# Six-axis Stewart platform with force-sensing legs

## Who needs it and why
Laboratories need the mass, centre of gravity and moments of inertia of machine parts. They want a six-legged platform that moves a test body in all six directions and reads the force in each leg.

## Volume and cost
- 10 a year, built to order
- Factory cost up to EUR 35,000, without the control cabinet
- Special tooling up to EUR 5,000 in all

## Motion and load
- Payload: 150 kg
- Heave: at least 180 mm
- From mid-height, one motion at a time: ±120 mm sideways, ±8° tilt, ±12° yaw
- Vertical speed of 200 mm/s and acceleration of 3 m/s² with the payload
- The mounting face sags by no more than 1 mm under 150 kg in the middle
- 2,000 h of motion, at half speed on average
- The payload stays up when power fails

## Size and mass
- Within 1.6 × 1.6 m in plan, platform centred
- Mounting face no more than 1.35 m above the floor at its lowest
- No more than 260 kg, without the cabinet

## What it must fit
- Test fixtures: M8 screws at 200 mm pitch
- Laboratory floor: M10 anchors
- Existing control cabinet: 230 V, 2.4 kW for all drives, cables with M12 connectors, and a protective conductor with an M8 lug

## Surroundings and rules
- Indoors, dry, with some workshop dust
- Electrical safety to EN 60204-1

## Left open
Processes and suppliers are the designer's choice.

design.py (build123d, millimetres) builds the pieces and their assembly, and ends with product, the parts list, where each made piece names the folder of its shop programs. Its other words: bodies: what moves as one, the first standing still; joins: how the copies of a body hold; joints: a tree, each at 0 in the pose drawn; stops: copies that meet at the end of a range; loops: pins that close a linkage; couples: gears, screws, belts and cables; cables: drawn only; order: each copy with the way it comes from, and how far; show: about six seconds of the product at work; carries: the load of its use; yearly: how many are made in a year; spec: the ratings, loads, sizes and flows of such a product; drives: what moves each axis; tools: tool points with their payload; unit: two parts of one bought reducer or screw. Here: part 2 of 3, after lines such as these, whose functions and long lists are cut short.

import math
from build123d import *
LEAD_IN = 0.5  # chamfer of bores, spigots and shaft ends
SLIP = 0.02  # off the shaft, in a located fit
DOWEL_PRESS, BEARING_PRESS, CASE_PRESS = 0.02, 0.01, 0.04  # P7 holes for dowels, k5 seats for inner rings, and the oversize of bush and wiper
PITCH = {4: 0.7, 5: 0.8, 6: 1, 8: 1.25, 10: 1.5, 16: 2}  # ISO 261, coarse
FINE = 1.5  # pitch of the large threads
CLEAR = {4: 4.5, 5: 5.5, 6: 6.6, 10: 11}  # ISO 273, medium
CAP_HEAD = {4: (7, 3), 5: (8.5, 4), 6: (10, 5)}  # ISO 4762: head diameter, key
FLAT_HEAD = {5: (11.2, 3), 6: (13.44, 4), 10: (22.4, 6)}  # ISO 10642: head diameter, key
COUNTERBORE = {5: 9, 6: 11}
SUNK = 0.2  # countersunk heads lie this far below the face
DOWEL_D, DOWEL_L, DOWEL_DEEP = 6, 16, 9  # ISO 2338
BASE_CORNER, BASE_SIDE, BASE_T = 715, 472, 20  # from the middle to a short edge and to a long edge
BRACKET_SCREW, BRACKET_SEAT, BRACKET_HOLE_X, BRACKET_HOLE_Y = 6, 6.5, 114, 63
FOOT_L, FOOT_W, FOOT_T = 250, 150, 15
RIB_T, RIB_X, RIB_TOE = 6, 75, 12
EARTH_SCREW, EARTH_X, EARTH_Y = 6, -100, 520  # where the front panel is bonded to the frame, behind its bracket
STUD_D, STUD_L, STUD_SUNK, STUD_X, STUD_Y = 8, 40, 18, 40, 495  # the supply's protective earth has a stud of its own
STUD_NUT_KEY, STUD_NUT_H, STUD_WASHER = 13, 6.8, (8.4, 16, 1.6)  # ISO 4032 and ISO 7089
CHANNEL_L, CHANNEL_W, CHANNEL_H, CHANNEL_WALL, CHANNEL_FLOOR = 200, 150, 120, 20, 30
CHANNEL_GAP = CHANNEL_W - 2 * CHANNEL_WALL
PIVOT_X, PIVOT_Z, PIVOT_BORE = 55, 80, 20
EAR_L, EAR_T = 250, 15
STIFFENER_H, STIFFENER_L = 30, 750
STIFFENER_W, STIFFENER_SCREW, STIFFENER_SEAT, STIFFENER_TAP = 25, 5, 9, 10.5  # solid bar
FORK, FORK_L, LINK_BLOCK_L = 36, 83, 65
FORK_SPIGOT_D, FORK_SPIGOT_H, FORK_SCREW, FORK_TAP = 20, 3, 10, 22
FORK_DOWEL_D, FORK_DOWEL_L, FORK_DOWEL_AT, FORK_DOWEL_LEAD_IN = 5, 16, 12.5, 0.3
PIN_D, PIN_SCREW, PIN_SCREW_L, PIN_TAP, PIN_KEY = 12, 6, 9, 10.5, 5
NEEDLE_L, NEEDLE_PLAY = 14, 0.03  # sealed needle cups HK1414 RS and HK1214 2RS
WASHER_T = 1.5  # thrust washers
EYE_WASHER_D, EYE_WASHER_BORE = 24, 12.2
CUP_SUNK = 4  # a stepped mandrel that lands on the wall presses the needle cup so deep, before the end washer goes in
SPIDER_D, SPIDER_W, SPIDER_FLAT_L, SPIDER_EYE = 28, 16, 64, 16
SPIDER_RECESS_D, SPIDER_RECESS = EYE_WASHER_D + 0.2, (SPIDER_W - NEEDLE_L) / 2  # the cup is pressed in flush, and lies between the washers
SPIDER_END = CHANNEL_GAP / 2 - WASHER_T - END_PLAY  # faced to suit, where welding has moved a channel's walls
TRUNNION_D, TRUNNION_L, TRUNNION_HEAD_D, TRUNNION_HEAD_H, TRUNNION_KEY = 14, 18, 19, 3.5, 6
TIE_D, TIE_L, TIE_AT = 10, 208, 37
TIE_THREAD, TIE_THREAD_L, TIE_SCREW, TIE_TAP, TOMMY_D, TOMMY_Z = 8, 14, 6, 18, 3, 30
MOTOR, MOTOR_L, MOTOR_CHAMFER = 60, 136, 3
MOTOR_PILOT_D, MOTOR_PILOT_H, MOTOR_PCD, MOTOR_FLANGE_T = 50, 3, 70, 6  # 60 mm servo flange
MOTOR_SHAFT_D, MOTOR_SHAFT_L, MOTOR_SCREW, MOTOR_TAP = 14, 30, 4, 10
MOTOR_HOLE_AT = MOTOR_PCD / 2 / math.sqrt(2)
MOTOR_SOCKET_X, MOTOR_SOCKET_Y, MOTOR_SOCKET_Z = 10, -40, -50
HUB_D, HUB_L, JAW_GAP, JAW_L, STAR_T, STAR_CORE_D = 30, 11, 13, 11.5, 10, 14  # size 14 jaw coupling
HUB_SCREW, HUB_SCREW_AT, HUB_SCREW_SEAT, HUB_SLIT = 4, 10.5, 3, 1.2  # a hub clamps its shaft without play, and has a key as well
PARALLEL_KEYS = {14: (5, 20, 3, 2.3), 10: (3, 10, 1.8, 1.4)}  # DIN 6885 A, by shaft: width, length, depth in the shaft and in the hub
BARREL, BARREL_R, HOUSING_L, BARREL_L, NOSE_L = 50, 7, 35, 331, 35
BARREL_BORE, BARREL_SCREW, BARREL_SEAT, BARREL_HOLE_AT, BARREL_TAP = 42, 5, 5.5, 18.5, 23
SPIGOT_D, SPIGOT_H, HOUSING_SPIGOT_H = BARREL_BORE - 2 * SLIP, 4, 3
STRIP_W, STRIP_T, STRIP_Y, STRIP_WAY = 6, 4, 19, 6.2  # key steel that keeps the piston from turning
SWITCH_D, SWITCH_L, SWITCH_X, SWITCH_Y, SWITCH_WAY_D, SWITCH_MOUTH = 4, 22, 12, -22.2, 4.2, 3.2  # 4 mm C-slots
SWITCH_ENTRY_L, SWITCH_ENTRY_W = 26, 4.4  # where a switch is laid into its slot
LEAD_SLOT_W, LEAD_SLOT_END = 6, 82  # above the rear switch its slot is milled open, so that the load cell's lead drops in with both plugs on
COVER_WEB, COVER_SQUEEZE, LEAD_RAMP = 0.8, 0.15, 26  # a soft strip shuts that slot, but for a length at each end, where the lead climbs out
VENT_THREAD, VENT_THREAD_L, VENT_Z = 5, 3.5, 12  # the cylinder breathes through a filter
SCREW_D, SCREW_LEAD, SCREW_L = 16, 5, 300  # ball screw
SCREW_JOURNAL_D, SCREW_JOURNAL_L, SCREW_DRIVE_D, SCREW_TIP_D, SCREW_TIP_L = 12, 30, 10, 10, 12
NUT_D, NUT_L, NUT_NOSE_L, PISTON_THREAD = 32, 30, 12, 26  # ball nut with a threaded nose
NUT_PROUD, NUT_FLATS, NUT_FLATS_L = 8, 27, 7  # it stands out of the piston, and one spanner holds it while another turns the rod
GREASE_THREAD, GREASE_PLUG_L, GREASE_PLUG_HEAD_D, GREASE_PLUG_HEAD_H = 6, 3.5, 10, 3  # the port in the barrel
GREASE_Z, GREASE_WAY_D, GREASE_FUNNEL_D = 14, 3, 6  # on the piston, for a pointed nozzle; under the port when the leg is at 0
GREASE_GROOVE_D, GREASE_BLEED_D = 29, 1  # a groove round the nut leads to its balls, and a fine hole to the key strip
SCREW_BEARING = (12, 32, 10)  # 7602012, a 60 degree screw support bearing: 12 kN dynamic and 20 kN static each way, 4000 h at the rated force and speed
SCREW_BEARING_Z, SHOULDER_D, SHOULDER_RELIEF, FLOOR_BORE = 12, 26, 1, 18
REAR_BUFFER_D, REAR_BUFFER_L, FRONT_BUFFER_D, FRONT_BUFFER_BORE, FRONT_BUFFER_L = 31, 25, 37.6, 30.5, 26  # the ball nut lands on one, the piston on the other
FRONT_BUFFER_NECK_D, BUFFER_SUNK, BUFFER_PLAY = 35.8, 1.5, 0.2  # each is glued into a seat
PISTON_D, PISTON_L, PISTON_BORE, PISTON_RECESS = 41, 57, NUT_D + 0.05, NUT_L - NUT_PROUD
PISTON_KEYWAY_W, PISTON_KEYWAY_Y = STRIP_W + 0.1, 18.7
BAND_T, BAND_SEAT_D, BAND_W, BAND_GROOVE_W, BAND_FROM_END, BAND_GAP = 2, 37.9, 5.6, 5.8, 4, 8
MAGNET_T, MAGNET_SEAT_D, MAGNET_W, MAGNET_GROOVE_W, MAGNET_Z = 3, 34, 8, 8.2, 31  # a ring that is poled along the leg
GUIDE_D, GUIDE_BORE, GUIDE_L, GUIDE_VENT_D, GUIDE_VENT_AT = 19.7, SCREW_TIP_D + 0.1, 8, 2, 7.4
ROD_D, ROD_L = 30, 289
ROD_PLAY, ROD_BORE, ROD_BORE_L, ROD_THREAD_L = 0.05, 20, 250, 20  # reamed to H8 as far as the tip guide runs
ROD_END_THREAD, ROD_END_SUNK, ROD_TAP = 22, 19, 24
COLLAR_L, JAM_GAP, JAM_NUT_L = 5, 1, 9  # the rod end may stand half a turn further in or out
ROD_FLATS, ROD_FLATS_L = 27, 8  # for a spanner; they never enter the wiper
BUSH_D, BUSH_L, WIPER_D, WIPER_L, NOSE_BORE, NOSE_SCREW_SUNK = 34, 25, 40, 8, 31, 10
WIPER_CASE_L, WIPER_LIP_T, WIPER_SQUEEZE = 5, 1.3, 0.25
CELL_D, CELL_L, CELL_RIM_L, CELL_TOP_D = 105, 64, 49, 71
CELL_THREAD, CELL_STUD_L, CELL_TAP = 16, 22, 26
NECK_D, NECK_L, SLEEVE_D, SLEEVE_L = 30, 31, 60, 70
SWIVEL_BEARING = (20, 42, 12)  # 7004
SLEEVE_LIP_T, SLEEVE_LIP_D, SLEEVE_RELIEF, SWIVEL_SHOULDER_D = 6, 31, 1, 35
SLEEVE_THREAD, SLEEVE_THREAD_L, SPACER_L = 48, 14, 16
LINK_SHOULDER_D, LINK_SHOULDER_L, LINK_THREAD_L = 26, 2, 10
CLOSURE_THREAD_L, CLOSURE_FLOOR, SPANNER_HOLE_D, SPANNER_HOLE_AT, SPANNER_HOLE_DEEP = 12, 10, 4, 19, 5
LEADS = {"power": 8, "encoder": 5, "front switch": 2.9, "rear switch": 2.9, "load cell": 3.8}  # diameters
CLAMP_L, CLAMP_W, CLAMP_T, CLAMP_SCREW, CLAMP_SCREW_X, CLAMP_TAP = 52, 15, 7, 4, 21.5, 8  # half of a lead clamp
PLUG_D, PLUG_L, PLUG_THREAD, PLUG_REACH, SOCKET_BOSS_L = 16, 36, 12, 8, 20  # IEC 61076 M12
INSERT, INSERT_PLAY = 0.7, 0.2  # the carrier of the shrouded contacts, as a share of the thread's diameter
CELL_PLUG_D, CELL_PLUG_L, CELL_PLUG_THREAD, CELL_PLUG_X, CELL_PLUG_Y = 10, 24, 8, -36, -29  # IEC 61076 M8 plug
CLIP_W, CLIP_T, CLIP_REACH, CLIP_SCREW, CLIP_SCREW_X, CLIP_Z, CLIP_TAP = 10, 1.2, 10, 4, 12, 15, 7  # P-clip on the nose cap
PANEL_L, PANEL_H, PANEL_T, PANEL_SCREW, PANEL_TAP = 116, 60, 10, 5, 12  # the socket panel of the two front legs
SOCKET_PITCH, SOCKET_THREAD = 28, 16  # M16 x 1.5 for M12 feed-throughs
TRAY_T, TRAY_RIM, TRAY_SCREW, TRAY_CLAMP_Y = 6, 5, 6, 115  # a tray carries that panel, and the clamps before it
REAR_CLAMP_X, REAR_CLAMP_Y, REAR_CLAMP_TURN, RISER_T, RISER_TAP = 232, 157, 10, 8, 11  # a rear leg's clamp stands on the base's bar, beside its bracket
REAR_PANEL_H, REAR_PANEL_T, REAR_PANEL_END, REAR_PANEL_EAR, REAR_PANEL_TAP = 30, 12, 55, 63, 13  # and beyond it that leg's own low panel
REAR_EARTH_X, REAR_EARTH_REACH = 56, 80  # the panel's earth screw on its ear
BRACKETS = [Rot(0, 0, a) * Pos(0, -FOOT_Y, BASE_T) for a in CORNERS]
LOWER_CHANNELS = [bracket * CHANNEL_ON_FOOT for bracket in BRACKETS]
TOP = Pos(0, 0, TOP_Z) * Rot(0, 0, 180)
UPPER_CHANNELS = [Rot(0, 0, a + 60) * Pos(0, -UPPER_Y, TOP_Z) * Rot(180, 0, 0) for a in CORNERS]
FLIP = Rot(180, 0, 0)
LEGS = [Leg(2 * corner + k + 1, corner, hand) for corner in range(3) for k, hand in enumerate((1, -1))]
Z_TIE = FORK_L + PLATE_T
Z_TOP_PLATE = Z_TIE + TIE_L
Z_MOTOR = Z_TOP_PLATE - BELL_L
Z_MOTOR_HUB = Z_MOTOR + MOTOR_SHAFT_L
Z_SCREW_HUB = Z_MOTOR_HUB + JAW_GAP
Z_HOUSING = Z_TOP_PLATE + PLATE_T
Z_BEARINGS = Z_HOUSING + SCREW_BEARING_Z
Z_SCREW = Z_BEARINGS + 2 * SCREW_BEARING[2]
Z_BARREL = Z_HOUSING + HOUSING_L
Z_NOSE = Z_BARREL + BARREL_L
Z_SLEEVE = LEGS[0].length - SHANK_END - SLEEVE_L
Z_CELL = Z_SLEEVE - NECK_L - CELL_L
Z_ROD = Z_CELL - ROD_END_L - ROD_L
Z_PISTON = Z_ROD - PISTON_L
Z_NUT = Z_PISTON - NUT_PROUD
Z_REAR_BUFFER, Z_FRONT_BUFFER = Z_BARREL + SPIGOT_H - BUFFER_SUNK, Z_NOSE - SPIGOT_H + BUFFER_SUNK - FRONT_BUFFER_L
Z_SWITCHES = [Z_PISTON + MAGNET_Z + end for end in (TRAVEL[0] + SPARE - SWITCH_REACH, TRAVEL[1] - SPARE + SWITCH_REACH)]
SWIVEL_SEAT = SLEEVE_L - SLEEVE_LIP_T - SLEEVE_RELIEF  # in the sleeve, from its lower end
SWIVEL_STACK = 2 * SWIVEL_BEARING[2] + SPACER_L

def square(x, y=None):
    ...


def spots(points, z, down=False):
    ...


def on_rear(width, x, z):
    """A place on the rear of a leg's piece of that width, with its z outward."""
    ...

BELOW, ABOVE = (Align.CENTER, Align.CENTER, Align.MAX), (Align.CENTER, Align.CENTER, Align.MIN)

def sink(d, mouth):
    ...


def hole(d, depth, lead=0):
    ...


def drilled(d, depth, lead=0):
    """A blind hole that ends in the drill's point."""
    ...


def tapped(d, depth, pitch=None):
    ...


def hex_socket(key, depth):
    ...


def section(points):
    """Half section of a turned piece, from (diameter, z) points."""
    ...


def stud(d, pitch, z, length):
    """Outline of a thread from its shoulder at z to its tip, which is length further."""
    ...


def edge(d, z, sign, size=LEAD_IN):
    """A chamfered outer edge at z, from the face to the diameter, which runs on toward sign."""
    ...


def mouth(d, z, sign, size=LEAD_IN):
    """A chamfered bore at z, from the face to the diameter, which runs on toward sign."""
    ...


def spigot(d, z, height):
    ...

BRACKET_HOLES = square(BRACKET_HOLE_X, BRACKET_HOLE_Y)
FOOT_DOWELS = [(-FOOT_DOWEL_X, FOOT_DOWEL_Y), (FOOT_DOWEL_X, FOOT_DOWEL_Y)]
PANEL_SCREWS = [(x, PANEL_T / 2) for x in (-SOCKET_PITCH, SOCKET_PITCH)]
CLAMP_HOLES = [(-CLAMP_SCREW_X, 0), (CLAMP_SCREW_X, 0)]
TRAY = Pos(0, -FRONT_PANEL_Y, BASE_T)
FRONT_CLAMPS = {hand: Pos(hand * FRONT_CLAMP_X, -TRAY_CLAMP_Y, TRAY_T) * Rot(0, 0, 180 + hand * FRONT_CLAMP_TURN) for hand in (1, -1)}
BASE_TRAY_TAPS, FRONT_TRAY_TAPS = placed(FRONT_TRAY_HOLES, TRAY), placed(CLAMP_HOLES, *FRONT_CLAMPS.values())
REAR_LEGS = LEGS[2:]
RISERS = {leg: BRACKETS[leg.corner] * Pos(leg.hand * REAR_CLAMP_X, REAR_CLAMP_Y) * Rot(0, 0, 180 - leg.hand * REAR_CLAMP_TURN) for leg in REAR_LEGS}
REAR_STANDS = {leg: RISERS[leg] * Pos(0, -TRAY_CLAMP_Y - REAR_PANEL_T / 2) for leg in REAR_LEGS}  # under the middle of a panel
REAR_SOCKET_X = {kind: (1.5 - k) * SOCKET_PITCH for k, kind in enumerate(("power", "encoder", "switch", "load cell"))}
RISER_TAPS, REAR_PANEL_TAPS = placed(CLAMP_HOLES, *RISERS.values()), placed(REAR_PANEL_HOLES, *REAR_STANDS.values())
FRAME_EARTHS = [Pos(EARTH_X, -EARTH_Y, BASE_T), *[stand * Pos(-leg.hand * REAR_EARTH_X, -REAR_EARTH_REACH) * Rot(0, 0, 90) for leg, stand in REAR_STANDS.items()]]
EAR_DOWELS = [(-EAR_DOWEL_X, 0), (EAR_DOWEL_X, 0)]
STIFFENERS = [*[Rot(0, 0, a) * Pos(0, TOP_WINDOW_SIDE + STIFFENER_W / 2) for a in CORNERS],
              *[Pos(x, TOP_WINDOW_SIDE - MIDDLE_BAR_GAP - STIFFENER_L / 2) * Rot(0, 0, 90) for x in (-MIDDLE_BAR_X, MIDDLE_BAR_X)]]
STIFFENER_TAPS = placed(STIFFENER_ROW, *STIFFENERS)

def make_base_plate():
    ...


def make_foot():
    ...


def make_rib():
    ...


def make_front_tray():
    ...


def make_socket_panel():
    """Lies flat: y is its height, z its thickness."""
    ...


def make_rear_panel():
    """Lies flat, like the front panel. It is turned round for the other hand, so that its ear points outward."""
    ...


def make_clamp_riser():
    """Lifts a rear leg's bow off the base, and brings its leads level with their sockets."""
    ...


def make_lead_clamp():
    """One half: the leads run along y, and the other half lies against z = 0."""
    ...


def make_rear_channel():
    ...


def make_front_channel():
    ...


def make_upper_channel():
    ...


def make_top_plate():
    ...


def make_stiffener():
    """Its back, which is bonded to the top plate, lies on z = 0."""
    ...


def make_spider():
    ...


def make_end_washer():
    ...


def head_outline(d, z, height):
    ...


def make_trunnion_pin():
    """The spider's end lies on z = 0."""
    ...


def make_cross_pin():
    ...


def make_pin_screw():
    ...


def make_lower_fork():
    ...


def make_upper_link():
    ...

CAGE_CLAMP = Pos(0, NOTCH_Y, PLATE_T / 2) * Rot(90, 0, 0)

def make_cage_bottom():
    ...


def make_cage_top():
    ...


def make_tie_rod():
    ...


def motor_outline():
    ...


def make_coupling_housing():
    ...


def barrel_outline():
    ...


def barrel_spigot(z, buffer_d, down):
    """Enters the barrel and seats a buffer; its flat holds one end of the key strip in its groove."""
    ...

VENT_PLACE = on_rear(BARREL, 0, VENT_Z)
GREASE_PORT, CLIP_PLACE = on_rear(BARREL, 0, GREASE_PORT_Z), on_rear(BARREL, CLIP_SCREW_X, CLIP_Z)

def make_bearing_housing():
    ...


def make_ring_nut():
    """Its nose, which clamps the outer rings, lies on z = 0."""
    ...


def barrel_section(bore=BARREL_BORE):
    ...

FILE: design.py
def make_barrel():
    with BuildPart() as barrel:
        extrude(barrel_section(), BARREL_L)
        for z, down in ((0, True), (BARREL_L, False)):
            with spots(square(BARREL_HOLE_AT), z, down):
                tapped(BARREL_SCREW, BARREL_TAP)
            with spots([(0, 0)], z, down):
                sink(BARREL_BORE, BARREL_BORE + 2 * LEAD_IN)
        with BuildSketch(Plane.XZ.offset(-SWITCH_Y)):
            with Locations((SWITCH_X, BARREL_L)):
                SlotOverall(2 * SWITCH_ENTRY_L, SWITCH_ENTRY_W, rotation=90)
            with Locations((-SWITCH_X, BARREL_L)):
                SlotOverall(2 * (BARREL_L - LEAD_SLOT_END), LEAD_SLOT_W, rotation=90)
        extrude(amount=SWITCH_WAY_D, mode=Mode.SUBTRACT)
        with Locations(GREASE_PORT):
            hole(GREASE_THREAD, BARREL / 2)
        with Locations(VENT_PLACE):
            hole(VENT_THREAD, BARREL / 2)
    return barrel.part


STRIP_L = BARREL_L - 0.4


def make_key_strip():
    with BuildPart() as strip:
        Box(STRIP_W, STRIP_T, STRIP_L, align=ABOVE)
    return strip.part


def make_nose_cap():
    with BuildPart() as cap:
        extrude(barrel_outline(), NOSE_L)
        barrel_spigot(0, FRONT_BUFFER_NECK_D, down=True)
        with Locations((0, 0, NOSE_L)):
            hole(WIPER_D, WIPER_L, LEAD_IN)
            hole(NOSE_BORE, NOSE_L + SPIGOT_H)
        with Locations((0, 0, NOSE_L - WIPER_L)):
            hole(BUSH_D, BUSH_L, LEAD_IN)
        with spots(square(BARREL_HOLE_AT), NOSE_L):
            hole(CLEAR[BARREL_SCREW], NOSE_L)
            hole(COUNTERBORE[BARREL_SCREW], NOSE_SCREW_SUNK)
        with Locations(CLIP_PLACE):
            tapped(CLIP_SCREW, CLIP_TAP)
    return cap.part


def ring(bore, d, length):
    with BuildPart() as plain:
        with BuildSketch():
            Circle(d / 2)
            Circle(bore / 2, mode=Mode.SUBTRACT)
        extrude(amount=length)
    return plain.part


def make_rear_buffer():
    return ring(FLOOR_BORE, REAR_BUFFER_D, REAR_BUFFER_L)


def front_buffer_outline():
    """From the neck's end to the face on which the piston lands."""
    step = FRONT_BUFFER_L - BUFFER_SUNK
    return [(FRONT_BUFFER_NECK_D, FRONT_BUFFER_L), (FRONT_BUFFER_NECK_D, step), (FRONT_BUFFER_D, step), (FRONT_BUFFER_D, 0)]


def make_front_buffer():
    with BuildPart() as buffer:
        revolve(section([(FRONT_BUFFER_BORE, FRONT_BUFFER_L), *front_buffer_outline(), (FRONT_BUFFER_BORE, 0)]), Axis.Z)
    return buffer.part


BAND_GROOVES = (BAND_FROM_END, PISTON_L - BAND_FROM_END - BAND_GROOVE_W)


def piston_outline():
    rear, front = [(z, BAND_GROOVE_W, BAND_SEAT_D) for z in BAND_GROOVES]
    magnet = (MAGNET_Z - MAGNET_GROOVE_W / 2, MAGNET_GROOVE_W, MAGNET_SEAT_D)
    grooves = [p for z, width, seat in (rear, magnet, front) for p in ((PISTON_D, z), (seat, z), (seat, z + width), (PISTON_D, z + width))]
    return [*edge(PISTON_D, 0, 1), *grooves, *edge(PISTON_D, PISTON_L, -1)[::-1]]


def make_piston():
    with BuildPart() as piston:
        revolve(section([*mouth(PISTON_BORE, 0, 1)[::-1], *piston_outline(), (PISTON_THREAD, PISTON_L), (PISTON_THREAD, PISTON_RECESS), (PISTON_BORE, PISTON_RECESS)]), Axis.Z)
        with Locations((0, PISTON_KEYWAY_Y, 0)):
            Box(PISTON_KEYWAY_W, STRIP_T, PISTON_L, align=(Align.CENTER, Align.MIN, Align.MIN), mode=Mode.SUBTRACT)
        with Locations(on_rear(PISTON_D, 0, GREASE_Z)):
            hole(GREASE_WAY_D, PISTON_D / 2)
            sink(GREASE_WAY_D, GREASE_FUNNEL_D)
            hole(GREASE_BLEED_D, PISTON_D)
    return piston.part


def spanner_flats(across, z, length):
    with Locations(*[Rot(0, 0, a) * Pos(across / 2, 0, z) for a in (0, 180)]):
        Box(across, across, length, align=(Align.MIN, Align.CENTER, Align.MIN), mode=Mode.SUBTRACT)


ROD_CORE_D, ROD_CORE_L = ROD_END_THREAD - FINE, ROD_THREAD_L + ROD_L - ROD_BORE_L


def make_push_rod():
    """Its shoulder, which seats on the piston, lies on z = 0."""
    d = ROD_D - ROD_PLAY
    with BuildPart() as rod:
        revolve(section([(ROD_BORE, -ROD_THREAD_L), *stud(PISTON_THREAD, FINE, 0, -ROD_THREAD_L)[::-1], (d, 0), *edge(d, ROD_L, -1)[::-1], (ROD_BORE, ROD_L)]), Axis.Z)
        with Locations((0, 0, ROD_L)):
            hole(ROD_END_THREAD, ROD_TAP)
            hole(ROD_CORE_D, ROD_CORE_L)
        spanner_flats(ROD_FLATS, ROD_L - ROD_FLATS_L, ROD_FLATS_L)
    return rod.part


ROD_END_THREAD_L = JAM_GAP + JAM_NUT_L + ROD_END_SUNK


def make_rod_end():
    """Is tightened into the load cell on its collar, which lies on z = 0; the two then turn together in the rod."""
    with BuildPart() as end:
        revolve(section([(0, -ROD_END_THREAD_L), *stud(ROD_END_THREAD, FINE, 0, -ROD_END_THREAD_L)[::-1], *edge(ROD_D, 0, 1), *edge(ROD_D, COLLAR_L, -1)[::-1],
                         *stud(CELL_THREAD, PITCH[CELL_THREAD], COLLAR_L, CELL_STUD_L), (0, COLLAR_L + CELL_STUD_L)]), Axis.Z)
        spanner_flats(ROD_FLATS, 0, COLLAR_L)
    return end.part


def make_jam_nut():
    """Locks the rod end against the rod, once the load cell's socket stands over the lead's loop.
    That leaves the leg within 0.75 of its length, which goes into the encoder's zero: no piece is fitted, and any cell suits any leg."""
    with BuildPart() as nut:
        revolve(section([(ROD_END_THREAD, 0), *edge(ROD_D, 0, 1), *edge(ROD_D, JAM_NUT_L, -1)[::-1], (ROD_END_THREAD, JAM_NUT_L)]), Axis.Z)
        spanner_flats(ROD_FLATS, 0, JAM_NUT_L)
    return nut.part


GUIDE_VENTS = [(-GUIDE_VENT_AT, 0), (GUIDE_VENT_AT, 0)]


def make_tip_guide():
    with BuildPart() as guide:
        revolve(section([(GUIDE_BORE, 0), (GUIDE_D, 0), *edge(GUIDE_D, GUIDE_L, -1)[::-1], (GUIDE_BORE, GUIDE_L)]), Axis.Z)
        with spots(GUIDE_VENTS, GUIDE_L):
            hole(GUIDE_VENT_D, GUIDE_L)
    return guide.part


# ---------------------------------------------------------------- swivel
CLOSURE_RIM_D, CLOSURE_RIM_Z = SWIVEL_BEARING[1] - 0.5, SWIVEL_SEAT - SWIVEL_STACK
SPANNER_HOLES = [(-SPANNER_HOLE_AT, 0), (SPANNER_HOLE_AT, 0)]


def neck_outline():
    """From the tip of the load cell's stud to the closure."""
    return [*stud(CELL_THREAD, PITCH[CELL_THREAD], -NECK_L, -CELL_STUD_L)[::-1], *edge(NECK_D, -NECK_L, 1), (NECK_D, 0)]


def closure_outline():
    return [(SLEEVE_THREAD, 0), *edge(SLEEVE_THREAD, CLOSURE_THREAD_L, -1, 1)[::-1], (CLOSURE_RIM_D, CLOSURE_THREAD_L), *edge(CLOSURE_RIM_D, CLOSURE_RIM_Z, -1)[::-1]]


def make_short_link():
    """Closes the sleeve, whose lower end lies on z = 0; its rim clamps the outer rings."""
    with BuildPart() as link:
        revolve(section([(0, -NECK_L - CELL_STUD_L), *neck_outline(), *closure_outline(),
                         (SWIVEL_SHOULDER_D, CLOSURE_RIM_Z), (SWIVEL_SHOULDER_D, CLOSURE_FLOOR), (0, CLOSURE_FLOOR)]), Axis.Z)
        with spots(SPANNER_HOLES, 0, down=True):
            drilled(SPANNER_HOLE_D, SPANNER_HOLE_DEEP)
    return link.part


SLEEVE_UNDERCUT_D, SLEEVE_UNDERCUT_END = SLEEVE_THREAD + 0.4, SLEEVE_THREAD_L + 2 * FINE


def make_sleeve():
    lip = SLEEVE_L - SLEEVE_LIP_T
    with BuildPart() as sleeve:
        revolve(section([(SLEEVE_THREAD, 0), *edge(SLEEVE_D, 0, 1), *edge(SLEEVE_D, SLEEVE_L, -1)[::-1], (SLEEVE_LIP_D, SLEEVE_L), (SLEEVE_LIP_D, lip),
                         (SWIVEL_SHOULDER_D, lip), (SWIVEL_SHOULDER_D, SWIVEL_SEAT), (SWIVEL_BEARING[1], SWIVEL_SEAT),
                         *mouth(SWIVEL_BEARING[1], SLEEVE_UNDERCUT_END, 1)[::-1], (SLEEVE_UNDERCUT_D, SLEEVE_UNDERCUT_END),
                         (SLEEVE_UNDERCUT_D, SLEEVE_THREAD_L), (SLEEVE_THREAD, SLEEVE_THREAD_L)]), Axis.Z)
    return sleeve.part


SPACER_D, SPACER_BORE = SWIVEL_BEARING[1] - 0.1, SWIVEL_BEARING[0] + 0.1


def make_outer_spacer():
    return ring(SWIVEL_SHOULDER_D, SPACER_D, SPACER_L)


def make_inner_spacer():
    """Ground to one length with the outer spacer, so that the lock nut sets the matched bearings' own preload."""
    return ring(SPACER_BORE, LINK_SHOULDER_D, SPACER_L)


# ---------------------------------------------------------------- bought parts
def make_cap_screw(d, length):
    head, key = CAP_HEAD[d]
    with BuildPart() as screw:
        revolve(section([(0, -length), *edge(d, -length, 1, 0.1 * d), (d, 0), (head, 0), *edge(head, d, -1, 0.1 * d)[::-1], (0, d)]), Axis.Z)
        with Locations((0, 0, d)):
            add(hex_socket(key, 0.55 * d), mode=Mode.SUBTRACT)
    return screw.part


def make_countersunk_screw(d, length):
    head, key = FLAT_HEAD[d]
    with BuildPart() as screw:
        revolve(section([(0, -length), *edge(d, -length, 1, 0.1 * d), (d, (d - head) / 2), (head, 0), (0, 0)]), Axis.Z)
        add(hex_socket(key, 0.44 * d), mode=Mode.SUBTRACT)
    return screw.part


def make_dowel(d, length):
    with BuildPart() as dowel:
        Cylinder(d / 2, length, align=ABOVE)
        chamfer(dowel.edges().filter_by(GeomType.CIRCLE), 0.1 * d)
    return dowel.part


def make_needle_cup(bore, d):
    """With its needles and seal."""
    end = NEEDLE_L / 2
    with BuildPart() as cup:
        revolve(section([(bore + NEEDLE_PLAY, -end), *edge(d, -end, 1), *edge(d, end, -1)[::-1], (bore + NEEDLE_PLAY, end)]), Axis.Z)
    return cup.part


def make_inner_ring(bore, d, width):
    land = bore + 0.33 * (d - bore)
    with BuildPart() as inner:
        revolve(section([*mouth(bore, 0, 1)[::-1], (land, 0), (land, width), *mouth(bore, width, -1)]), Axis.Z)
    return inner.part


def make_outer_ring(bore, d, width):
    """With its balls and seals, which lie below its faces."""
    land, rim = bore + 0.33 * (d - bore) + 0.1, bore + 0.67 * (d - bore)
    with BuildPart() as outer:
        revolve(section([(land, 0.5), (rim, 0.5), (rim, 0), *edge(d, 0, 1), *edge(d, width, -1)[::-1], (rim, width), (rim, width - 0.5), (land, width - 0.5)]), Axis.Z)
    return outer.part


def make_lock_nut(thread, d, face, height):
    """DIN 981; its narrow face, which bears on the inner ring, lies on z = 0."""
    with BuildPart() as nut:
        revolve(section([(thread, 0), (face, 0), (d, -height / 3), (d, -height), (thread, -height)]), Axis.Z)
        with PolarLocations(d / 2, 4):
            Box(4, d / 8, height, align=BELOW, mode=Mode.SUBTRACT)
    return nut.part


def make_motor_case():
    """The flange lies on z = 0; the pins for power and encoder face the rear."""
    with BuildPart() as motor:
        extrude(motor_outline(), -MOTOR_L)
        spigot(MOTOR_PILOT_D - SLIP, 0, MOTOR_PILOT_H)
        with Locations((0, 0, MOTOR_PILOT_H)):
            hole(MOTOR_SHAFT_D + 0.1, MOTOR_PILOT_H + MOTOR_SHAFT_L)
        with spots(square(MOTOR_HOLE_AT), -MOTOR_L, down=True):
            hole(CLEAR[MOTOR_SCREW], MOTOR_L)
            hole(CAP_HEAD[MOTOR_SCREW][0] + 0.8, MOTOR_L - MOTOR_FLANGE_T)
        for x in (-MOTOR_SOCKET_X, MOTOR_SOCKET_X):
            with Locations((x, MOTOR_SOCKET_Y, MOTOR_SOCKET_Z)):
                Cylinder(PLUG_D / 2, SOCKET_BOSS_L, align=ABOVE)
                Box(PLUG_D, PLUG_D, SOCKET_BOSS_L, align=(Align.CENTER, Align.MIN, Align.MIN))
                add(ring(INSERT * PLUG_THREAD + INSERT_PLAY, PLUG_THREAD, -PLUG_REACH))
    return motor.part


# A hub's frame: its shaft ends at z = 0 and runs on toward -z, its slit lies on +x and its key on -x
MOTOR_HUB, SCREW_HUB = Pos(0, 0, Z_MOTOR_HUB), Pos(0, 0, Z_SCREW_HUB) * Rot(0, 0, 90) * FLIP
HUB_SCREW_PLACE = Pos(HUB_SCREW_AT, -HUB_SCREW_SEAT, -HUB_L / 2) * Rot(90, 0, 0)


def key_place(d):
    """The floor of the keyseat in a shaft of that diameter, in its hub's frame."""
    _, length, sunk, _ = PARALLEL_KEYS[d]
    return Pos(sunk - d / 2, 0, -2 * LEAD_IN - length / 2) * Rot(0, -90, 0)


def make_parallel_key(d):
    width, length, *_ = PARALLEL_KEYS[d]
    with BuildPart() as key:
        with BuildSketch():
            SlotOverall(length, width)
        extrude(amount=width)
    return key.part


def keyseat(d, hub):
    with Locations(hub * key_place(d)):
        add(make_parallel_key(d), mode=Mode.SUBTRACT)


def make_motor_shaft():
    with BuildPart() as shaft:
        revolve(section([(0, 0.1 - MOTOR_SHAFT_L), (MOTOR_SHAFT_D, 0.1 - MOTOR_SHAFT_L), *edge(MOTOR_SHAFT_D, MOTOR_SHAFT_L, -1)[::-1], (0, MOTOR_SHAFT_L)]), Axis.Z)
        keyseat(MOTOR_SHAFT_D, Pos(0, 0, -Z_MOTOR) * MOTOR_HUB)
    return shaft.part


def sectors(inner, outer, start, count):
    """Ring sectors of 45 degrees: the coupling's jaws, or the lobes between them."""
    reach = outer * math.tan(math.radians(22.5))
    with BuildSketch() as jaws:
        with PolarLocations(0, count, start_angle=start):
            Polygon((0, 0), (outer, -reach), (outer, reach), align=None)
        Circle(outer / 2, mode=Mode.INTERSECT)
        Circle(inner / 2, mode=Mode.SUBTRACT)
    return jaws.sketch


def make_coupling_hub(bore):
    """The jaws stand on z = 0."""
    key_w, _, _, key_deep = PARALLEL_KEYS[bore]
    with BuildPart() as hub:
        Cylinder(HUB_D / 2, HUB_L, align=BELOW)
        extrude(sectors(STAR_CORE_D + 1, HUB_D, 90, 2), JAW_L)
        hole(bore, HUB_L)
        Box(bore / 2 + key_deep, key_w + SLIP, HUB_L, align=(Align.MAX, Align.CENTER, Align.MAX), mode=Mode.SUBTRACT)
        Box(HUB_D, HUB_SLIT, HUB_L, align=(Align.MIN, Align.CENTER, Align.MAX), mode=Mode.SUBTRACT)
        with Locations(HUB_SCREW_PLACE):
            Cylinder(CAP_HEAD[HUB_SCREW][0] / 2 + 0.25, HUB_D / 2, align=ABOVE, mode=Mode.SUBTRACT)
            hole(CLEAR[HUB_SCREW], HUB_SCREW_SEAT)
            hole(HUB_SCREW, HUB_D / 2)
    return hub.part


def make_coupling_star():
    with BuildPart() as star:
        Cylinder(STAR_CORE_D / 2, STAR_T, align=ABOVE)
        extrude(sectors(STAR_CORE_D - 1, HUB_D, 45, 4), STAR_T)
        with Locations((0, 0, STAR_T / 2)), PolarLocations(0.4 * HUB_D, 4, start_angle=45):
            Cylinder(1.5, JAW_GAP)  # pips that keep it clear of the hubs
    return star.part


SCREW_SEAT_L = 2 * SCREW_BEARING[2] - 1  # the lock nut's thread begins under the bearings
CIRCLIP_GROOVE_D, CIRCLIP_GROOVE_W, CIRCLIP_T = 9.6, 1.1, 1  # DIN 471 10 x 1


def make_ball_screw():
    """Its shoulder, which seats on the fixed bearings, lies on z = 0."""
    end, groove, seat_d = Z_SCREW_HUB - Z_SCREW, SCREW_L + GUIDE_L + 0.05, SCREW_JOURNAL_D + BEARING_PRESS
    with BuildPart() as screw:
        revolve(section([(0, end), *edge(SCREW_DRIVE_D, end, 1), (SCREW_DRIVE_D, -SCREW_JOURNAL_L), *edge(SCREW_JOURNAL_D, -SCREW_JOURNAL_L, 1),
                         (SCREW_JOURNAL_D, -SCREW_SEAT_L), (seat_d, 1 - SCREW_SEAT_L), (seat_d, 0), (SCREW_D, 0), (SCREW_D, SCREW_L), (SCREW_TIP_D, SCREW_L),
                         (SCREW_TIP_D, groove), (CIRCLIP_GROOVE_D, groove),
                         (CIRCLIP_GROOVE_D, groove + CIRCLIP_GROOVE_W), (SCREW_TIP_D, groove + CIRCLIP_GROOVE_W),
                         *edge(SCREW_TIP_D, SCREW_L + SCREW_TIP_L, -1)[::-1], (0, SCREW_L + SCREW_TIP_L)]), Axis.Z)
        keyseat(SCREW_DRIVE_D, Pos(0, 0, -Z_SCREW) * SCREW_HUB)
    return screw.part


def make_ball_nut():
    grease = NUT_PROUD + GREASE_Z
    near, far = grease - GREASE_WAY_D / 2 - LEAD_IN, grease + GREASE_WAY_D / 2 + LEAD_IN
    with BuildPart() as nut:
        revolve(section([(SCREW_D, 0), *edge(NUT_D, 0, 1), (NUT_D, near), (GREASE_GROOVE_D, near), (GREASE_GROOVE_D, far), (NUT_D, far), (NUT_D, NUT_L),
                         (PISTON_THREAD, NUT_L), *edge(PISTON_THREAD, NUT_L + NUT_NOSE_L, -1, 1)[::-1], (SCREW_D, NUT_L + NUT_NOSE_L)]), Axis.Z)
        spanner_flats(NUT_FLATS, 0, NUT_FLATS_L)
        with Locations(on_rear(NUT_D, 0, grease)):
            hole(GREASE_WAY_D, NUT_D / 2)
    return nut.part


def make_circlip():
    with BuildPart() as clip:
        with BuildSketch():
            with Locations((0, 0.35)):
                Circle(CIRCLIP_GROOVE_D / 2 + 1.45)
            with Locations((0, -0.3 * CIRCLIP_GROOVE_D)):
                Rectangle(8.4, 4.2, align=(Align.CENTER, Align.MAX))  # the lugs
            Circle(CIRCLIP_GROOVE_D / 2, mode=Mode.SUBTRACT)
            Rectangle(2.4, CIRCLIP_GROOVE_D, align=(Align.CENTER, Align.MAX), mode=Mode.SUBTRACT)
            with Locations((-2.7, -5.9), (2.7, -5.9)):
                Circle(0.75, mode=Mode.SUBTRACT)
        extrude(amount=CIRCLIP_T)
    return clip.part


def make_split_ring(seat, thickness, width):
    """A guide band or the magnet: it is opened over the piston, and its gap clears the key strip."""
    with BuildPart() as band:
        add(ring(seat, seat + 2 * thickness, width))
        Box(BAND_GAP, seat, width, align=(Align.CENTER, Align.MIN, Align.MIN), mode=Mode.SUBTRACT)
    return band.part

def make_grease_plug():
    with BuildPart() as plug:
        revolve(section([*head_outline(GREASE_PLUG_HEAD_D, 0, GREASE_PLUG_HEAD_H), (GREASE_THREAD, 0), (GREASE_THREAD, -GREASE_PLUG_L), (0, -GREASE_PLUG_L)]), Axis.Z)
        with Locations((0, 0, GREASE_PLUG_HEAD_H)):
            add(hex_socket(GREASE_THREAD / 2, GREASE_PLUG_HEAD_H), mode=Mode.SUBTRACT)
    return plug.part


def make_wiper():
    """With its lip as it is before the rod spreads it."""
    case, lip = WIPER_D + CASE_PRESS, ROD_D - ROD_PLAY - 2 * WIPER_SQUEEZE
    with BuildPart() as wiper:
        revolve(section([(ROD_D + 2, 0), (case, 0), (case, WIPER_CASE_L), (ROD_D + 5, WIPER_CASE_L), (lip + 2 * WIPER_LIP_T, WIPER_L), (lip, WIPER_L),
                         (lip, WIPER_L - 1), (ROD_D + 2, WIPER_L / 2)]), Axis.Z)
    return wiper.part


def make_breather():
    with BuildPart() as breather:
        with BuildSketch():
            RegularPolygon(4, 6, major_radius=False)
        extrude(amount=3.5)
        Cylinder(VENT_THREAD / 2, VENT_THREAD_L, align=BELOW)
        with Locations((0, 0, 3.5)):
            hole(VENT_THREAD / 2, 3.5 + VENT_THREAD_L)  # holds the sintered filter
    return breather.part


TAG_BORE, TAG_D, TAG_T, TAG_REACH, TAG_BARREL_D, TAG_BARREL_L, LOCK_WASHER_T = 6.5, 11, 1, 11, 5.6, 6, 1.6  # DIN 46234 and DIN 127
EARTH_LEAD = 4  # 4 mm2


def make_earth_tag():
    with BuildPart() as tag:
        with BuildSketch():
            Circle(TAG_D / 2)
            Rectangle(TAG_REACH, 0.85 * TAG_BARREL_D, align=(Align.MIN, Align.CENTER))
            Circle(TAG_BORE / 2, mode=Mode.SUBTRACT)
        extrude(amount=TAG_T)
        with BuildSketch(Plane.YZ.offset(TAG_REACH - 1)):
            with Locations((0, TAG_BARREL_D / 2 + 0.1)):
                Circle(TAG_BARREL_D / 2)
                Circle(TAG_BARREL_D / 2 - TAG_T, mode=Mode.SUBTRACT)
        extrude(amount=TAG_BARREL_L)
    return tag.part


def make_lock_washer():
    """Pressed flat."""
    with BuildPart() as washer:
        add(ring(EARTH_SCREW + 0.1, 11.8, LOCK_WASHER_T))
        Box(TAG_D, 0.4, LOCK_WASHER_T, align=(Align.MIN, Align.CENTER, Align.MIN), mode=Mode.SUBTRACT)
    return washer.part


def make_earth_stud():
    with BuildPart() as rod:
        Cylinder(STUD_D / 2, STUD_L, align=BELOW)
        chamfer(rod.edges().sort_by(Axis.Z)[0], 0.075 * STUD_D)
    return rod.part


def make_stud_nut():
    with BuildPart() as nut:
        with BuildSketch():
            RegularPolygon(STUD_NUT_KEY / 2, 6, major_radius=False)
            Circle(STUD_D / 2, mode=Mode.SUBTRACT)
        extrude(amount=STUD_NUT_H)
    return nut.part


COVER_L = BARREL_L - LEAD_SLOT_END - 2 * LEAD_RAMP


def make_slot_cover():
    """As it is before the slot squeezes it; its legs straddle the lead, whose axis is z."""
    deep = BARREL / 2 + SWITCH_Y
    with BuildPart() as cover:
        with BuildSketch():
            Rectangle(LEAD_SLOT_W + 2 * COVER_SQUEEZE, deep, align=(Align.CENTER, Align.MAX))
            Rectangle(SWITCH_WAY_D, deep - COVER_WEB, align=(Align.CENTER, Align.MAX), mode=Mode.SUBTRACT)
        extrude(amount=COVER_L)
    return cover.part


def make_limit_switch():
    with BuildPart() as switch:
        Cylinder(SWITCH_D / 2 + 0.08, SWITCH_L)
        with Locations((0, 0, SWITCH_L / 2 - 3)):
            Cylinder(SWITCH_MOUTH / 2 - 0.2, BARREL / 2 + SWITCH_Y, rotation=(90, 0, 0), align=ABOVE)  # its clamp screw
    return switch.part


CLIP_AXIS = LEADS["load cell"] / 2 + CLIP_T


def make_lead_clip():
    """Drawn shut on its lead, which runs along y; its screw stands on the origin."""
    with BuildPart() as clip:
        with BuildSketch(Plane.XZ):
            with Locations((CLIP_REACH, 0)):
                Rectangle(CLIP_REACH + CLIP_W / 2, 2 * CLIP_T, align=(Align.MAX, Align.MIN))
            with Locations((CLIP_REACH, CLIP_AXIS)):
                Circle(CLIP_AXIS)
                Circle(CLIP_AXIS - CLIP_T, mode=Mode.SUBTRACT)
        extrude(amount=CLIP_W / 2, both=True)
        with Locations(FLIP):
            hole(CLEAR[CLIP_SCREW], 2 * CLIP_T)
    return clip.part


def make_load_cell():
    with BuildPart() as cell:
        revolve(section([(0, 0), *edge(CELL_D, 0, 1), (CELL_D, CELL_RIM_L), (CELL_TOP_D, CELL_L), (0, CELL_L)]), Axis.Z)
        with Locations(FLIP, Pos(0, 0, CELL_L)):
            hole(CELL_THREAD, CELL_TAP)
        with spots([(CELL_PLUG_X, CELL_PLUG_Y)], 0, down=True):
            hole(CELL_PLUG_THREAD, PLUG_REACH + 1)  # its socket
    return cell.part


def grip_outline(d, length):
    """The moulded body of a plug, from its face to its lead."""
    return [(d, 0), (d, 0.3 * length), (d - 2, 0.3 * length), (d - 2, 0.7 * length), (0.65 * d, length), (0, length)]


def pins_outline(thread, z):
    """The threaded shroud round a connector's pins, from its floor at z to its root."""
    bore = INSERT * thread + INSERT_PLAY
    return [(0, z), (bore, z), (bore, z - PLUG_REACH), *edge(thread, z - PLUG_REACH, 1), (thread, z)]


def contacts_outline(z, sign):
    """The shrouded contacts of a live side, and the thread round them, which runs from the face at z toward sign."""
    floor, insert = z + sign * (PLUG_REACH + 1), INSERT * PLUG_THREAD
    return [(0, z + sign), (insert, z + sign), (insert, floor), (PLUG_THREAD, floor), (PLUG_THREAD, z)]


def make_plug(thread, d, length):
    """With pins; its thread enters the socket below z = 0."""
    with BuildPart() as plug:
        revolve(section([*pins_outline(thread, 0), *grip_outline(d, length)]), Axis.Z)
    return plug.part


def make_coupler():
    """With shrouded contacts; the motor's pins enter it from below z = 0."""
    with BuildPart() as coupler:
        revolve(section([*contacts_outline(0, 1), *grip_outline(PLUG_D, PLUG_L)]), Axis.Z)
    return coupler.part


SOCKET_KEY, SOCKET_FLANGE_T, SOCKET_TAIL = 18, 4, 12


def make_panel_socket():
    """A sealed feed-through: shrouded contacts face the leg, above z = 0, and pins face the cabinet."""
    with BuildPart() as socket:
        revolve(section([*pins_outline(PLUG_THREAD, -SOCKET_TAIL), *edge(SOCKET_THREAD, -SOCKET_TAIL, 1, 1), (SOCKET_THREAD, SOCKET_FLANGE_T),
                         *contacts_outline(SOCKET_FLANGE_T, -1)[::-1]]), Axis.Z)
        with BuildSketch():
            RegularPolygon(SOCKET_KEY / 2, 6, major_radius=False)
            Circle(PLUG_THREAD / 2, mode=Mode.SUBTRACT)
        extrude(amount=SOCKET_FLANGE_T)
        with Locations((0, INSERT * PLUG_THREAD / 2, SOCKET_FLANGE_T)):
            Box(1, 2, PLUG_REACH, align=BELOW, mode=Mode.SUBTRACT)  # the keyway
    return socket.part


# ---------------------------------------------------------------- places that repeat
SPIDERS = [spider for leg in LEGS for spider in leg.spiders]
FORKS = [fork for leg in LEGS for fork in leg.forks]
ENDS = [spider * turn for spider in SPIDERS for turn in (Pos(), FLIP)]  # z runs out through a channel's wall
SIDES = (Rot(0, 90, 0), Rot(0, -90, 0))  # z runs out along a pin
FRONT_PANEL = TRAY * Pos(0, PANEL_T, TRAY_T) * Rot(90, 0, 0)
REAR_PANELS = [stand * Rot(0, 0, 90 + leg.hand * 90) * Pos(0, REAR_PANEL_T / 2) * Rot(90, 0, 0) for leg, stand in REAR_STANDS.items()]
SOCKET_PLACES = {"power": (-1, -1), "encoder": (-1, 1), "switch": (1, -1), "load cell": (1, 1)}  # a front leg's four, in a square


def socket_place(leg, kind):
    if leg in REAR_LEGS:
        return REAR_STANDS[leg] * Pos(REAR_SOCKET_X[kind], REAR_PANEL_T / 2, REAR_PANEL_H / 2) * Rot(0, 0, 180) * Rot(90, 0, 0)
    x, y = SOCKET_PLACES[kind]
    return FRONT_PANEL * Pos((leg.hand + x / 2) * SOCKET_PITCH, (PANEL_H + y * SOCKET_PITCH) / 2, PANEL_T)


def base_clamp(leg):
    """The seat of the clamp at the fixed end of a leg's bow."""
    return RISERS[leg] * Pos(0, 0, RISER_T) if leg in REAR_LEGS else TRAY * FRONT_CLAMPS[leg.hand]


CLAMPS = [*[leg.in_cage(FORK_L) * CAGE_CLAMP for leg in LEGS], *[base_clamp(leg) for leg in LEGS]]
LOW_CLAMPS = len(CLAMPS) - len(RISERS)  # the others stand on risers
ON_SOCKET = Pos(0, 0, SOCKET_FLANGE_T)
PANEL_EARTHS = [FRONT_PANEL * Pos(0, PANEL_H / 2, PANEL_T) * Rot(0, 0, -90),
                *[stand * Pos(-leg.hand * REAR_EARTH_X, 0, REAR_PANEL_H) * Rot(0, 0, -90) for leg, stand in REAR_STANDS.items()]]
EARTH_POINTS = [*FRAME_EARTHS, *PANEL_EARTHS]
STUD = Pos(STUD_X, -STUD_Y, BASE_T)
Z_WALL_CUP = CHANNEL_W / 2 - CUP_SUNK - NEEDLE_L / 2
Z_SWIVEL_BEARINGS = [Z_SLEEVE + SWIVEL_SEAT - SWIVEL_BEARING[2], Z_SLEEVE + CLOSURE_RIM_Z]
Z_SCREW_BEARINGS = [Z_BEARINGS + SCREW_BEARING[2], Z_BEARINGS]

if __name__ == "__main__":
    base_plate, foot, rib = make_base_plate(), make_foot(), make_rib()
    front_tray, panel, rear_panel, clamp, riser = make_front_tray(), make_socket_panel(), make_rear_panel(), make_lead_clamp(), make_clamp_riser()
    front_channel, rear_channel, upper_channel, top_plate, stiffener = make_front_channel(), make_rear_channel(), make_upper_channel(), make_top_plate(), make_stiffener()
    spider, trunnion, cross_pin, pin_screw = make_spider(), make_trunnion_pin(), make_cross_pin(), make_pin_screw()
    lower_fork, upper_link, cage_bottom, cage_top, tie_rod = make_lower_fork(), make_upper_link(), make_cage_bottom(), make_cage_top(), make_tie_rod()
    bell, housing, ring_nut, barrel, strip, nose = make_coupling_housing(), make_bearing_housing(), make_ring_nut(), make_barrel(), make_key_strip(), make_nose_cap()
    piston, push_rod, rod_end, jam_nut, tip_guide = make_piston(), make_push_rod(), make_rod_end(), make_jam_nut(), make_tip_guide()
    rear_buffer, front_buffer, end_washer = make_rear_buffer(), make_front_buffer(), make_end_washer()
    short_link, sleeve, outer_spacer, inner_spacer = make_short_link(), make_sleeve(), make_outer_spacer(), make_inner_spacer()
    bracket_screw, stiffener_screw, motor_screw = make_cap_screw(BRACKET_SCREW, 20), make_cap_screw(STIFFENER_SCREW, 30), make_cap_screw(MOTOR_SCREW, 70)
    barrel_screw, nose_screw, hub_screw = make_cap_screw(BARREL_SCREW, 65), make_cap_screw(BARREL_SCREW, 40), make_cap_screw(HUB_SCREW, 12)
    panel_screw, tie_screw, fork_screw = make_countersunk_screw(PANEL_SCREW, 16), make_countersunk_screw(TIE_SCREW, 30), make_countersunk_screw(FORK_SCREW, 30)
    dowel, fork_dowel, circlip = make_dowel(DOWEL_D, DOWEL_L), make_dowel(FORK_DOWEL_D, FORK_DOWEL_L), make_circlip()
    wall_cup, eye_cup, eye_washer = make_needle_cup(TRUNNION_D, PIVOT_BORE), make_needle_cup(PIN_D, SPIDER_EYE), ring(EYE_WASHER_BORE, EYE_WASHER_D, WASHER_T)
    screw_inner, screw_outer, screw_nut = make_inner_ring(*SCREW_BEARING), make_outer_ring(*SCREW_BEARING), make_lock_nut(SCREW_JOURNAL_D, 22, 17, 4)
    swivel_inner, swivel_outer, swivel_nut = make_inner_ring(*SWIVEL_BEARING), make_outer_ring(*SWIVEL_BEARING), make_lock_nut(SWIVEL_BEARING[0], 32, 26, 6)
    motor, shaft, star = make_motor_case(), make_motor_shaft(), make_coupling_star()
    motor_hub, screw_hub, motor_key, screw_key = [make(d) for make in (make_coupling_hub, make_parallel_key) for d in (MOTOR_SHAFT_D, SCREW_DRIVE_D)]
    ball_screw, ball_nut, grease_plug = make_ball_screw(), make_ball_nut(), make_grease_plug()
    band, magnet = make_split_ring(BAND_SEAT_D, BAND_T, BAND_W), make_split_ring(MAGNET_SEAT_D, MAGNET_T, MAGNET_W)
    bush, wiper, switch, cell = ring(ROD_D, BUSH_D + CASE_PRESS, BUSH_L), make_wiper(), make_limit_switch(), make_load_cell()
    plug, cell_plug, socket = make_plug(PLUG_THREAD, PLUG_D, PLUG_L), make_plug(CELL_PLUG_THREAD, CELL_PLUG_D, CELL_PLUG_L), make_panel_socket()
    coupler, clip, clip_screw, clamp_screw = make_coupler(), make_lead_clip(), make_cap_screw(CLIP_SCREW, 8), make_cap_screw(CLAMP_SCREW, 20)
    breather, earth_tag, earth_washer, earth_screw = make_breather(), make_earth_tag(), make_lock_washer(), make_cap_screw(EARTH_SCREW, 12)
    earth_stud, stud_nut, stud_washer = make_earth_stud(), make_stud_nut(), ring(*STUD_WASHER)
    slot_cover, riser_screw, rear_panel_screw = make_slot_cover(), make_cap_screw(CLAMP_SCREW, 30), make_cap_screw(PANEL_SCREW, 40)
    assembly = Compound(children=[
        Location((0, 0, 0)) * base_plate,  # Base plate-1
        STUD * Pos(0, 0, STUD_L - STUD_SUNK) * earth_stud,  # Earth stud-1
        *[STUD * Pos(0, 0, z) * stud_nut for z in (0, STUD_NUT_H + 2 * STUD_WASHER[2])],  # Stud nut
        *[STUD * Pos(0, 0, STUD_NUT_H + z) * stud_washer for z in (0, STUD_WASHER[2])],  # Stud washer
        *[p * earth_tag for p in EARTH_POINTS],  # Earth tag
        *[p * Pos(0, 0, TAG_T) * earth_washer for p in EARTH_POINTS],  # Earth washer
        *[p * Pos(0, 0, TAG_T + LOCK_WASHER_T) * earth_screw for p in EARTH_POINTS],  # Earth screw
        *[b * foot for b in BRACKETS],  # Foot
        *[b * Location(Plane((x + RIB_T / 2, FOOT_W / 2, FOOT_T), x_dir=(0, -1, 0), z_dir=(-1, 0, 0))) * rib for b in BRACKETS for x in (-RIB_X, RIB_X)],  # Rib
        LOWER_CHANNELS[0] * front_channel,  # Front channel-1
        *[c * rear_channel for c in LOWER_CHANNELS[1:]],  # Rear channel
        TRAY * front_tray,  # Front tray-1
        *[Pos(x, y, BASE_T + TRAY_T) * bracket_screw for x, y in BASE_TRAY_TAPS],  # Tray screw
        FRONT_PANEL * panel,  # Socket panel-1
        *[TRAY * Pos(x, y, SUNK) * FLIP * panel_screw for x, y in PANEL_SCREWS],  # Panel screw
        *[p * rear_panel for p in REAR_PANELS],  # Rear panel
        *[Pos(x, y, BASE_T + REAR_PANEL_H) * rear_panel_screw for x, y in REAR_PANEL_TAPS],  # Rear panel screw
        *[socket_place(leg, "power") * socket for leg in LEGS],  # Power socket
        *[socket_place(leg, "encoder") * socket for leg in LEGS],  # Encoder socket
        *[socket_place(leg, "switch") * socket for leg in LEGS],  # Switch socket
        *[socket_place(leg, "load cell") * socket for leg in LEGS],  # Cell socket
        *[socket_place(leg, "power") * ON_SOCKET * plug for leg in LEGS],  # Power base plug
        *[socket_place(leg, "encoder") * ON_SOCKET * plug for leg in LEGS],  # Encoder base plug
        *[socket_place(leg, "switch") * ON_SOCKET * plug for leg in LEGS],  # Switch base plug
        *[socket_place(leg, "load cell") * ON_SOCKET * plug for leg in LEGS],  # Cell base plug
        *[c * Pos(0, 0, CLAMP_T) * half * clamp for c in CLAMPS for half in (FLIP, Pos())],  # Lead clamp
        *[c * Pos(x, y, 2 * CLAMP_T) * clamp_screw for c in CLAMPS[:LOW_CLAMPS] for x, y in CLAMP_HOLES],  # Clamp screw
        *[p * riser for p in RISERS.values()],  # Clamp riser
        *[Pos(x, y, BASE_T + RISER_T + 2 * CLAMP_T) * riser_screw for x, y in RISER_TAPS],  # Riser screw
        *[b * Pos(x, y, FOOT_T - BRACKET_SEAT) * bracket_screw for b in BRACKETS for x, y in BRACKET_HOLES],  # Bracket screw
        *[b * Pos(x, y, -DOWEL_L / 2) * dowel for b in BRACKETS for x, y in FOOT_DOWELS],  # Dowel
        TOP * top_plate,  # Top plate-1
        *[c * upper_channel for c in UPPER_CHANNELS],  # Upper channel
        *[c * Pos(x, y, EAR_T - BRACKET_SEAT) * bracket_screw for c in UPPER_CHANNELS for x, y in BRACKET_HOLES],  # Bracket screw
        *[c * Pos(x, y, -DOWEL_L / 2) * dowel for c in UPPER_CHANNELS for x, y in EAR_DOWELS],  # Dowel
        *[TOP * s * stiffener for s in STIFFENERS],  # Stiffener
        *[TOP * Pos(x, y, STIFFENER_SEAT - STIFFENER_H) * FLIP * stiffener_screw for x, y in STIFFENER_TAPS],  # Stiffener screw
        *[s * spider for s in SPIDERS],  # Spider
        *[e * Pos(0, 0, SPIDER_END) * trunnion for e in ENDS],  # Trunnion pin
        *[e * Pos(0, 0, CHANNEL_GAP / 2 - WASHER_T) * end_washer for e in ENDS],  # End washer
        *[e * Pos(0, 0, Z_WALL_CUP) * wall_cup for e in ENDS],  # Wall bearing
        *[s * SIDES[0] * eye_cup for s in SPIDERS],  # Eye bearing
        *[s * side * Pos(0, 0, SPIDER_W / 2 - SPIDER_RECESS) * eye_washer for s in SPIDERS for side in SIDES],  # Eye washer
        *[f * SIDES[0] * Pos(0, 0, FORK / 2) * cross_pin for f in FORKS],  # Cross pin
        *[f * SIDES[1] * Pos(0, 0, FORK / 2) * pin_screw for f in FORKS],  # Pin screw
        *[leg.forks[0] * lower_fork for leg in LEGS],  # Lower fork
        *[leg.forks[0] * Pos(FORK_DOWEL_AT, FORK_DOWEL_AT, FORK_L - FORK_DOWEL_L / 2) * fork_dowel for leg in LEGS],  # Fork dowel
        *[leg.in_cage(Z_TIE - SUNK) * fork_screw for leg in LEGS],  # Fork screw
        *[leg.in_cage(FORK_L) * cage_bottom for leg in LEGS],  # Cage bottom
        *[leg.in_cage(Z_TIE, x, y) * tie_rod for leg in LEGS for x, y in square(TIE_AT)],  # Tie rod
        *[leg.in_cage(FORK_L + SUNK, x, y) * FLIP * tie_screw for leg in LEGS for x, y in square(TIE_AT)],  # Tie screw
        *[leg.in_cage(Z_TOP_PLATE) * cage_top for leg in LEGS],  # Cage top
        *[leg.up(Z_MOTOR) * bell for leg in LEGS],  # Coupling housing
        *[leg.in_cage(Z_MOTOR) * motor for leg in LEGS],  # Servo motor
        *[leg.up(Z_MOTOR) * shaft for leg in LEGS],  # Motor shaft
        *[leg.in_cage(Z_MOTOR - MOTOR_FLANGE_T, x, y) * FLIP * motor_screw for leg in LEGS for x, y in square(MOTOR_HOLE_AT)],  # Motor screw
        *[leg.in_cage(Z_MOTOR + MOTOR_SOCKET_Z, MOTOR_SOCKET_X, MOTOR_SOCKET_Y) * FLIP * coupler for leg in LEGS],  # Power plug
        *[leg.in_cage(Z_MOTOR + MOTOR_SOCKET_Z, -MOTOR_SOCKET_X, MOTOR_SOCKET_Y) * FLIP * coupler for leg in LEGS],  # Encoder plug
        *[leg.barrel * MOTOR_HUB * key_place(MOTOR_SHAFT_D) * motor_key for leg in LEGS],  # Motor key
        *[leg.barrel * MOTOR_HUB * motor_hub for leg in LEGS],  # Motor hub
        *[leg.up(Z_MOTOR_HUB + (JAW_GAP - STAR_T) / 2) * star for leg in LEGS],  # Coupling star
        *[leg.barrel * SCREW_HUB * key_place(SCREW_DRIVE_D) * screw_key for leg in LEGS],  # Screw key
        *[leg.barrel * SCREW_HUB * screw_hub for leg in LEGS],  # Screw hub
        *[leg.barrel * hub * HUB_SCREW_PLACE * hub_screw for leg in LEGS for hub in (MOTOR_HUB, SCREW_HUB)],  # Hub screw
        *[leg.up(Z_HOUSING) * housing for leg in LEGS],  # Bearing housing
        *[leg.up(z) * screw_outer for leg in LEGS for z in Z_SCREW_BEARINGS],  # Screw bearing outer
        *[leg.up(z) * screw_inner for leg in LEGS for z in Z_SCREW_BEARINGS],  # Screw bearing inner
        *[leg.up(Z_BEARINGS) * ring_nut for leg in LEGS],  # Ring nut
        *[leg.up(Z_BEARINGS) * screw_nut for leg in LEGS],  # Screw lock nut
        *[leg.up(Z_SCREW) * ball_screw for leg in LEGS],  # Ball screw
        *[leg.up(Z_NUT) * ball_nut for leg in LEGS],  # Ball nut
        *[leg.up(Z_SCREW + SCREW_L) * tip_guide for leg in LEGS],  # Tip guide
        *[leg.up(Z_SCREW + SCREW_L + GUIDE_L + 0.1) * circlip for leg in LEGS],  # Circlip
        *[leg.up(Z_REAR_BUFFER) * rear_buffer for leg in LEGS],  # Rear buffer
        *[leg.up(Z_FRONT_BUFFER) * front_buffer for leg in LEGS],  # Front buffer
        *[leg.up(Z_BARREL) * barrel for leg in LEGS],  # Barrel
        *[leg.up(Z_BARREL) * GREASE_PORT * grease_plug for leg in LEGS],  # Grease plug
        *[leg.up(Z_BARREL) * VENT_PLACE * breather for leg in LEGS],  # Breather
        *[leg.up(Z_BARREL + LEAD_SLOT_END + LEAD_RAMP, -SWITCH_X, SWITCH_Y) * slot_cover for leg in LEGS],  # Slot cover
        *[leg.up(Z_TOP_PLATE + BARREL_SEAT, x, y) * FLIP * barrel_screw for leg in LEGS for x, y in square(BARREL_HOLE_AT)],  # Barrel screw
        *[leg.up(Z_BARREL + (BARREL_L - STRIP_L) / 2, 0, STRIP_Y + STRIP_T / 2) * strip for leg in LEGS],  # Key strip
        *[leg.up(z, x, SWITCH_Y) * switch for leg in LEGS for z, x in zip(Z_SWITCHES, (-SWITCH_X, SWITCH_X))],  # Limit switch
        *[leg.up(Z_NOSE) * CLIP_PLACE * clip for leg in LEGS],  # Lead clip
        *[leg.up(Z_NOSE) * CLIP_PLACE * Pos(0, 0, 2 * CLIP_T) * clip_screw for leg in LEGS],  # Clip screw
        *[leg.up(Z_NOSE) * nose for leg in LEGS],  # Nose cap
        *[leg.up(Z_NOSE + NOSE_L - WIPER_L - BUSH_L) * bush for leg in LEGS],  # Rod bush
        *[leg.up(Z_NOSE + NOSE_L - WIPER_L) * wiper for leg in LEGS],  # Wiper
        *[leg.up(Z_NOSE + NOSE_L - NOSE_SCREW_SUNK, x, y) * nose_screw for leg in LEGS for x, y in square(BARREL_HOLE_AT)],  # Nose screw
        *[leg.up(Z_PISTON) * piston for leg in LEGS],  # Piston
        *[leg.up(Z_PISTON + z + (BAND_GROOVE_W - BAND_W) / 2) * band for leg in LEGS for z in BAND_GROOVES],  # Guide band
        *[leg.up(Z_PISTON + MAGNET_Z - MAGNET_W / 2) * magnet for leg in LEGS],  # Magnet
        *[leg.up(Z_ROD) * push_rod for leg in LEGS],  # Push rod
        *[leg.up(Z_ROD + ROD_L) * jam_nut for leg in LEGS],  # Jam nut
        *[leg.up(Z_CELL - COLLAR_L) * rod_end for leg in LEGS],  # Rod end
        *[leg.up(Z_CELL) * cell for leg in LEGS],  # Load cell
        *[leg.up(Z_CELL, CELL_PLUG_X, CELL_PLUG_Y) * FLIP * cell_plug for leg in LEGS],  # Cell plug
        *[leg.up(Z_SLEEVE) * short_link for leg in LEGS],  # Short link
        *[leg.up(Z_SLEEVE) * sleeve for leg in LEGS],  # Sleeve
        *[leg.up(z) * swivel_outer for leg in LEGS for z in Z_SWIVEL_BEARINGS],  # Swivel bearing outer
        *[leg.up(z) * swivel_inner for leg in LEGS for z in Z_SWIVEL_BEARINGS],  # Swivel bearing inner
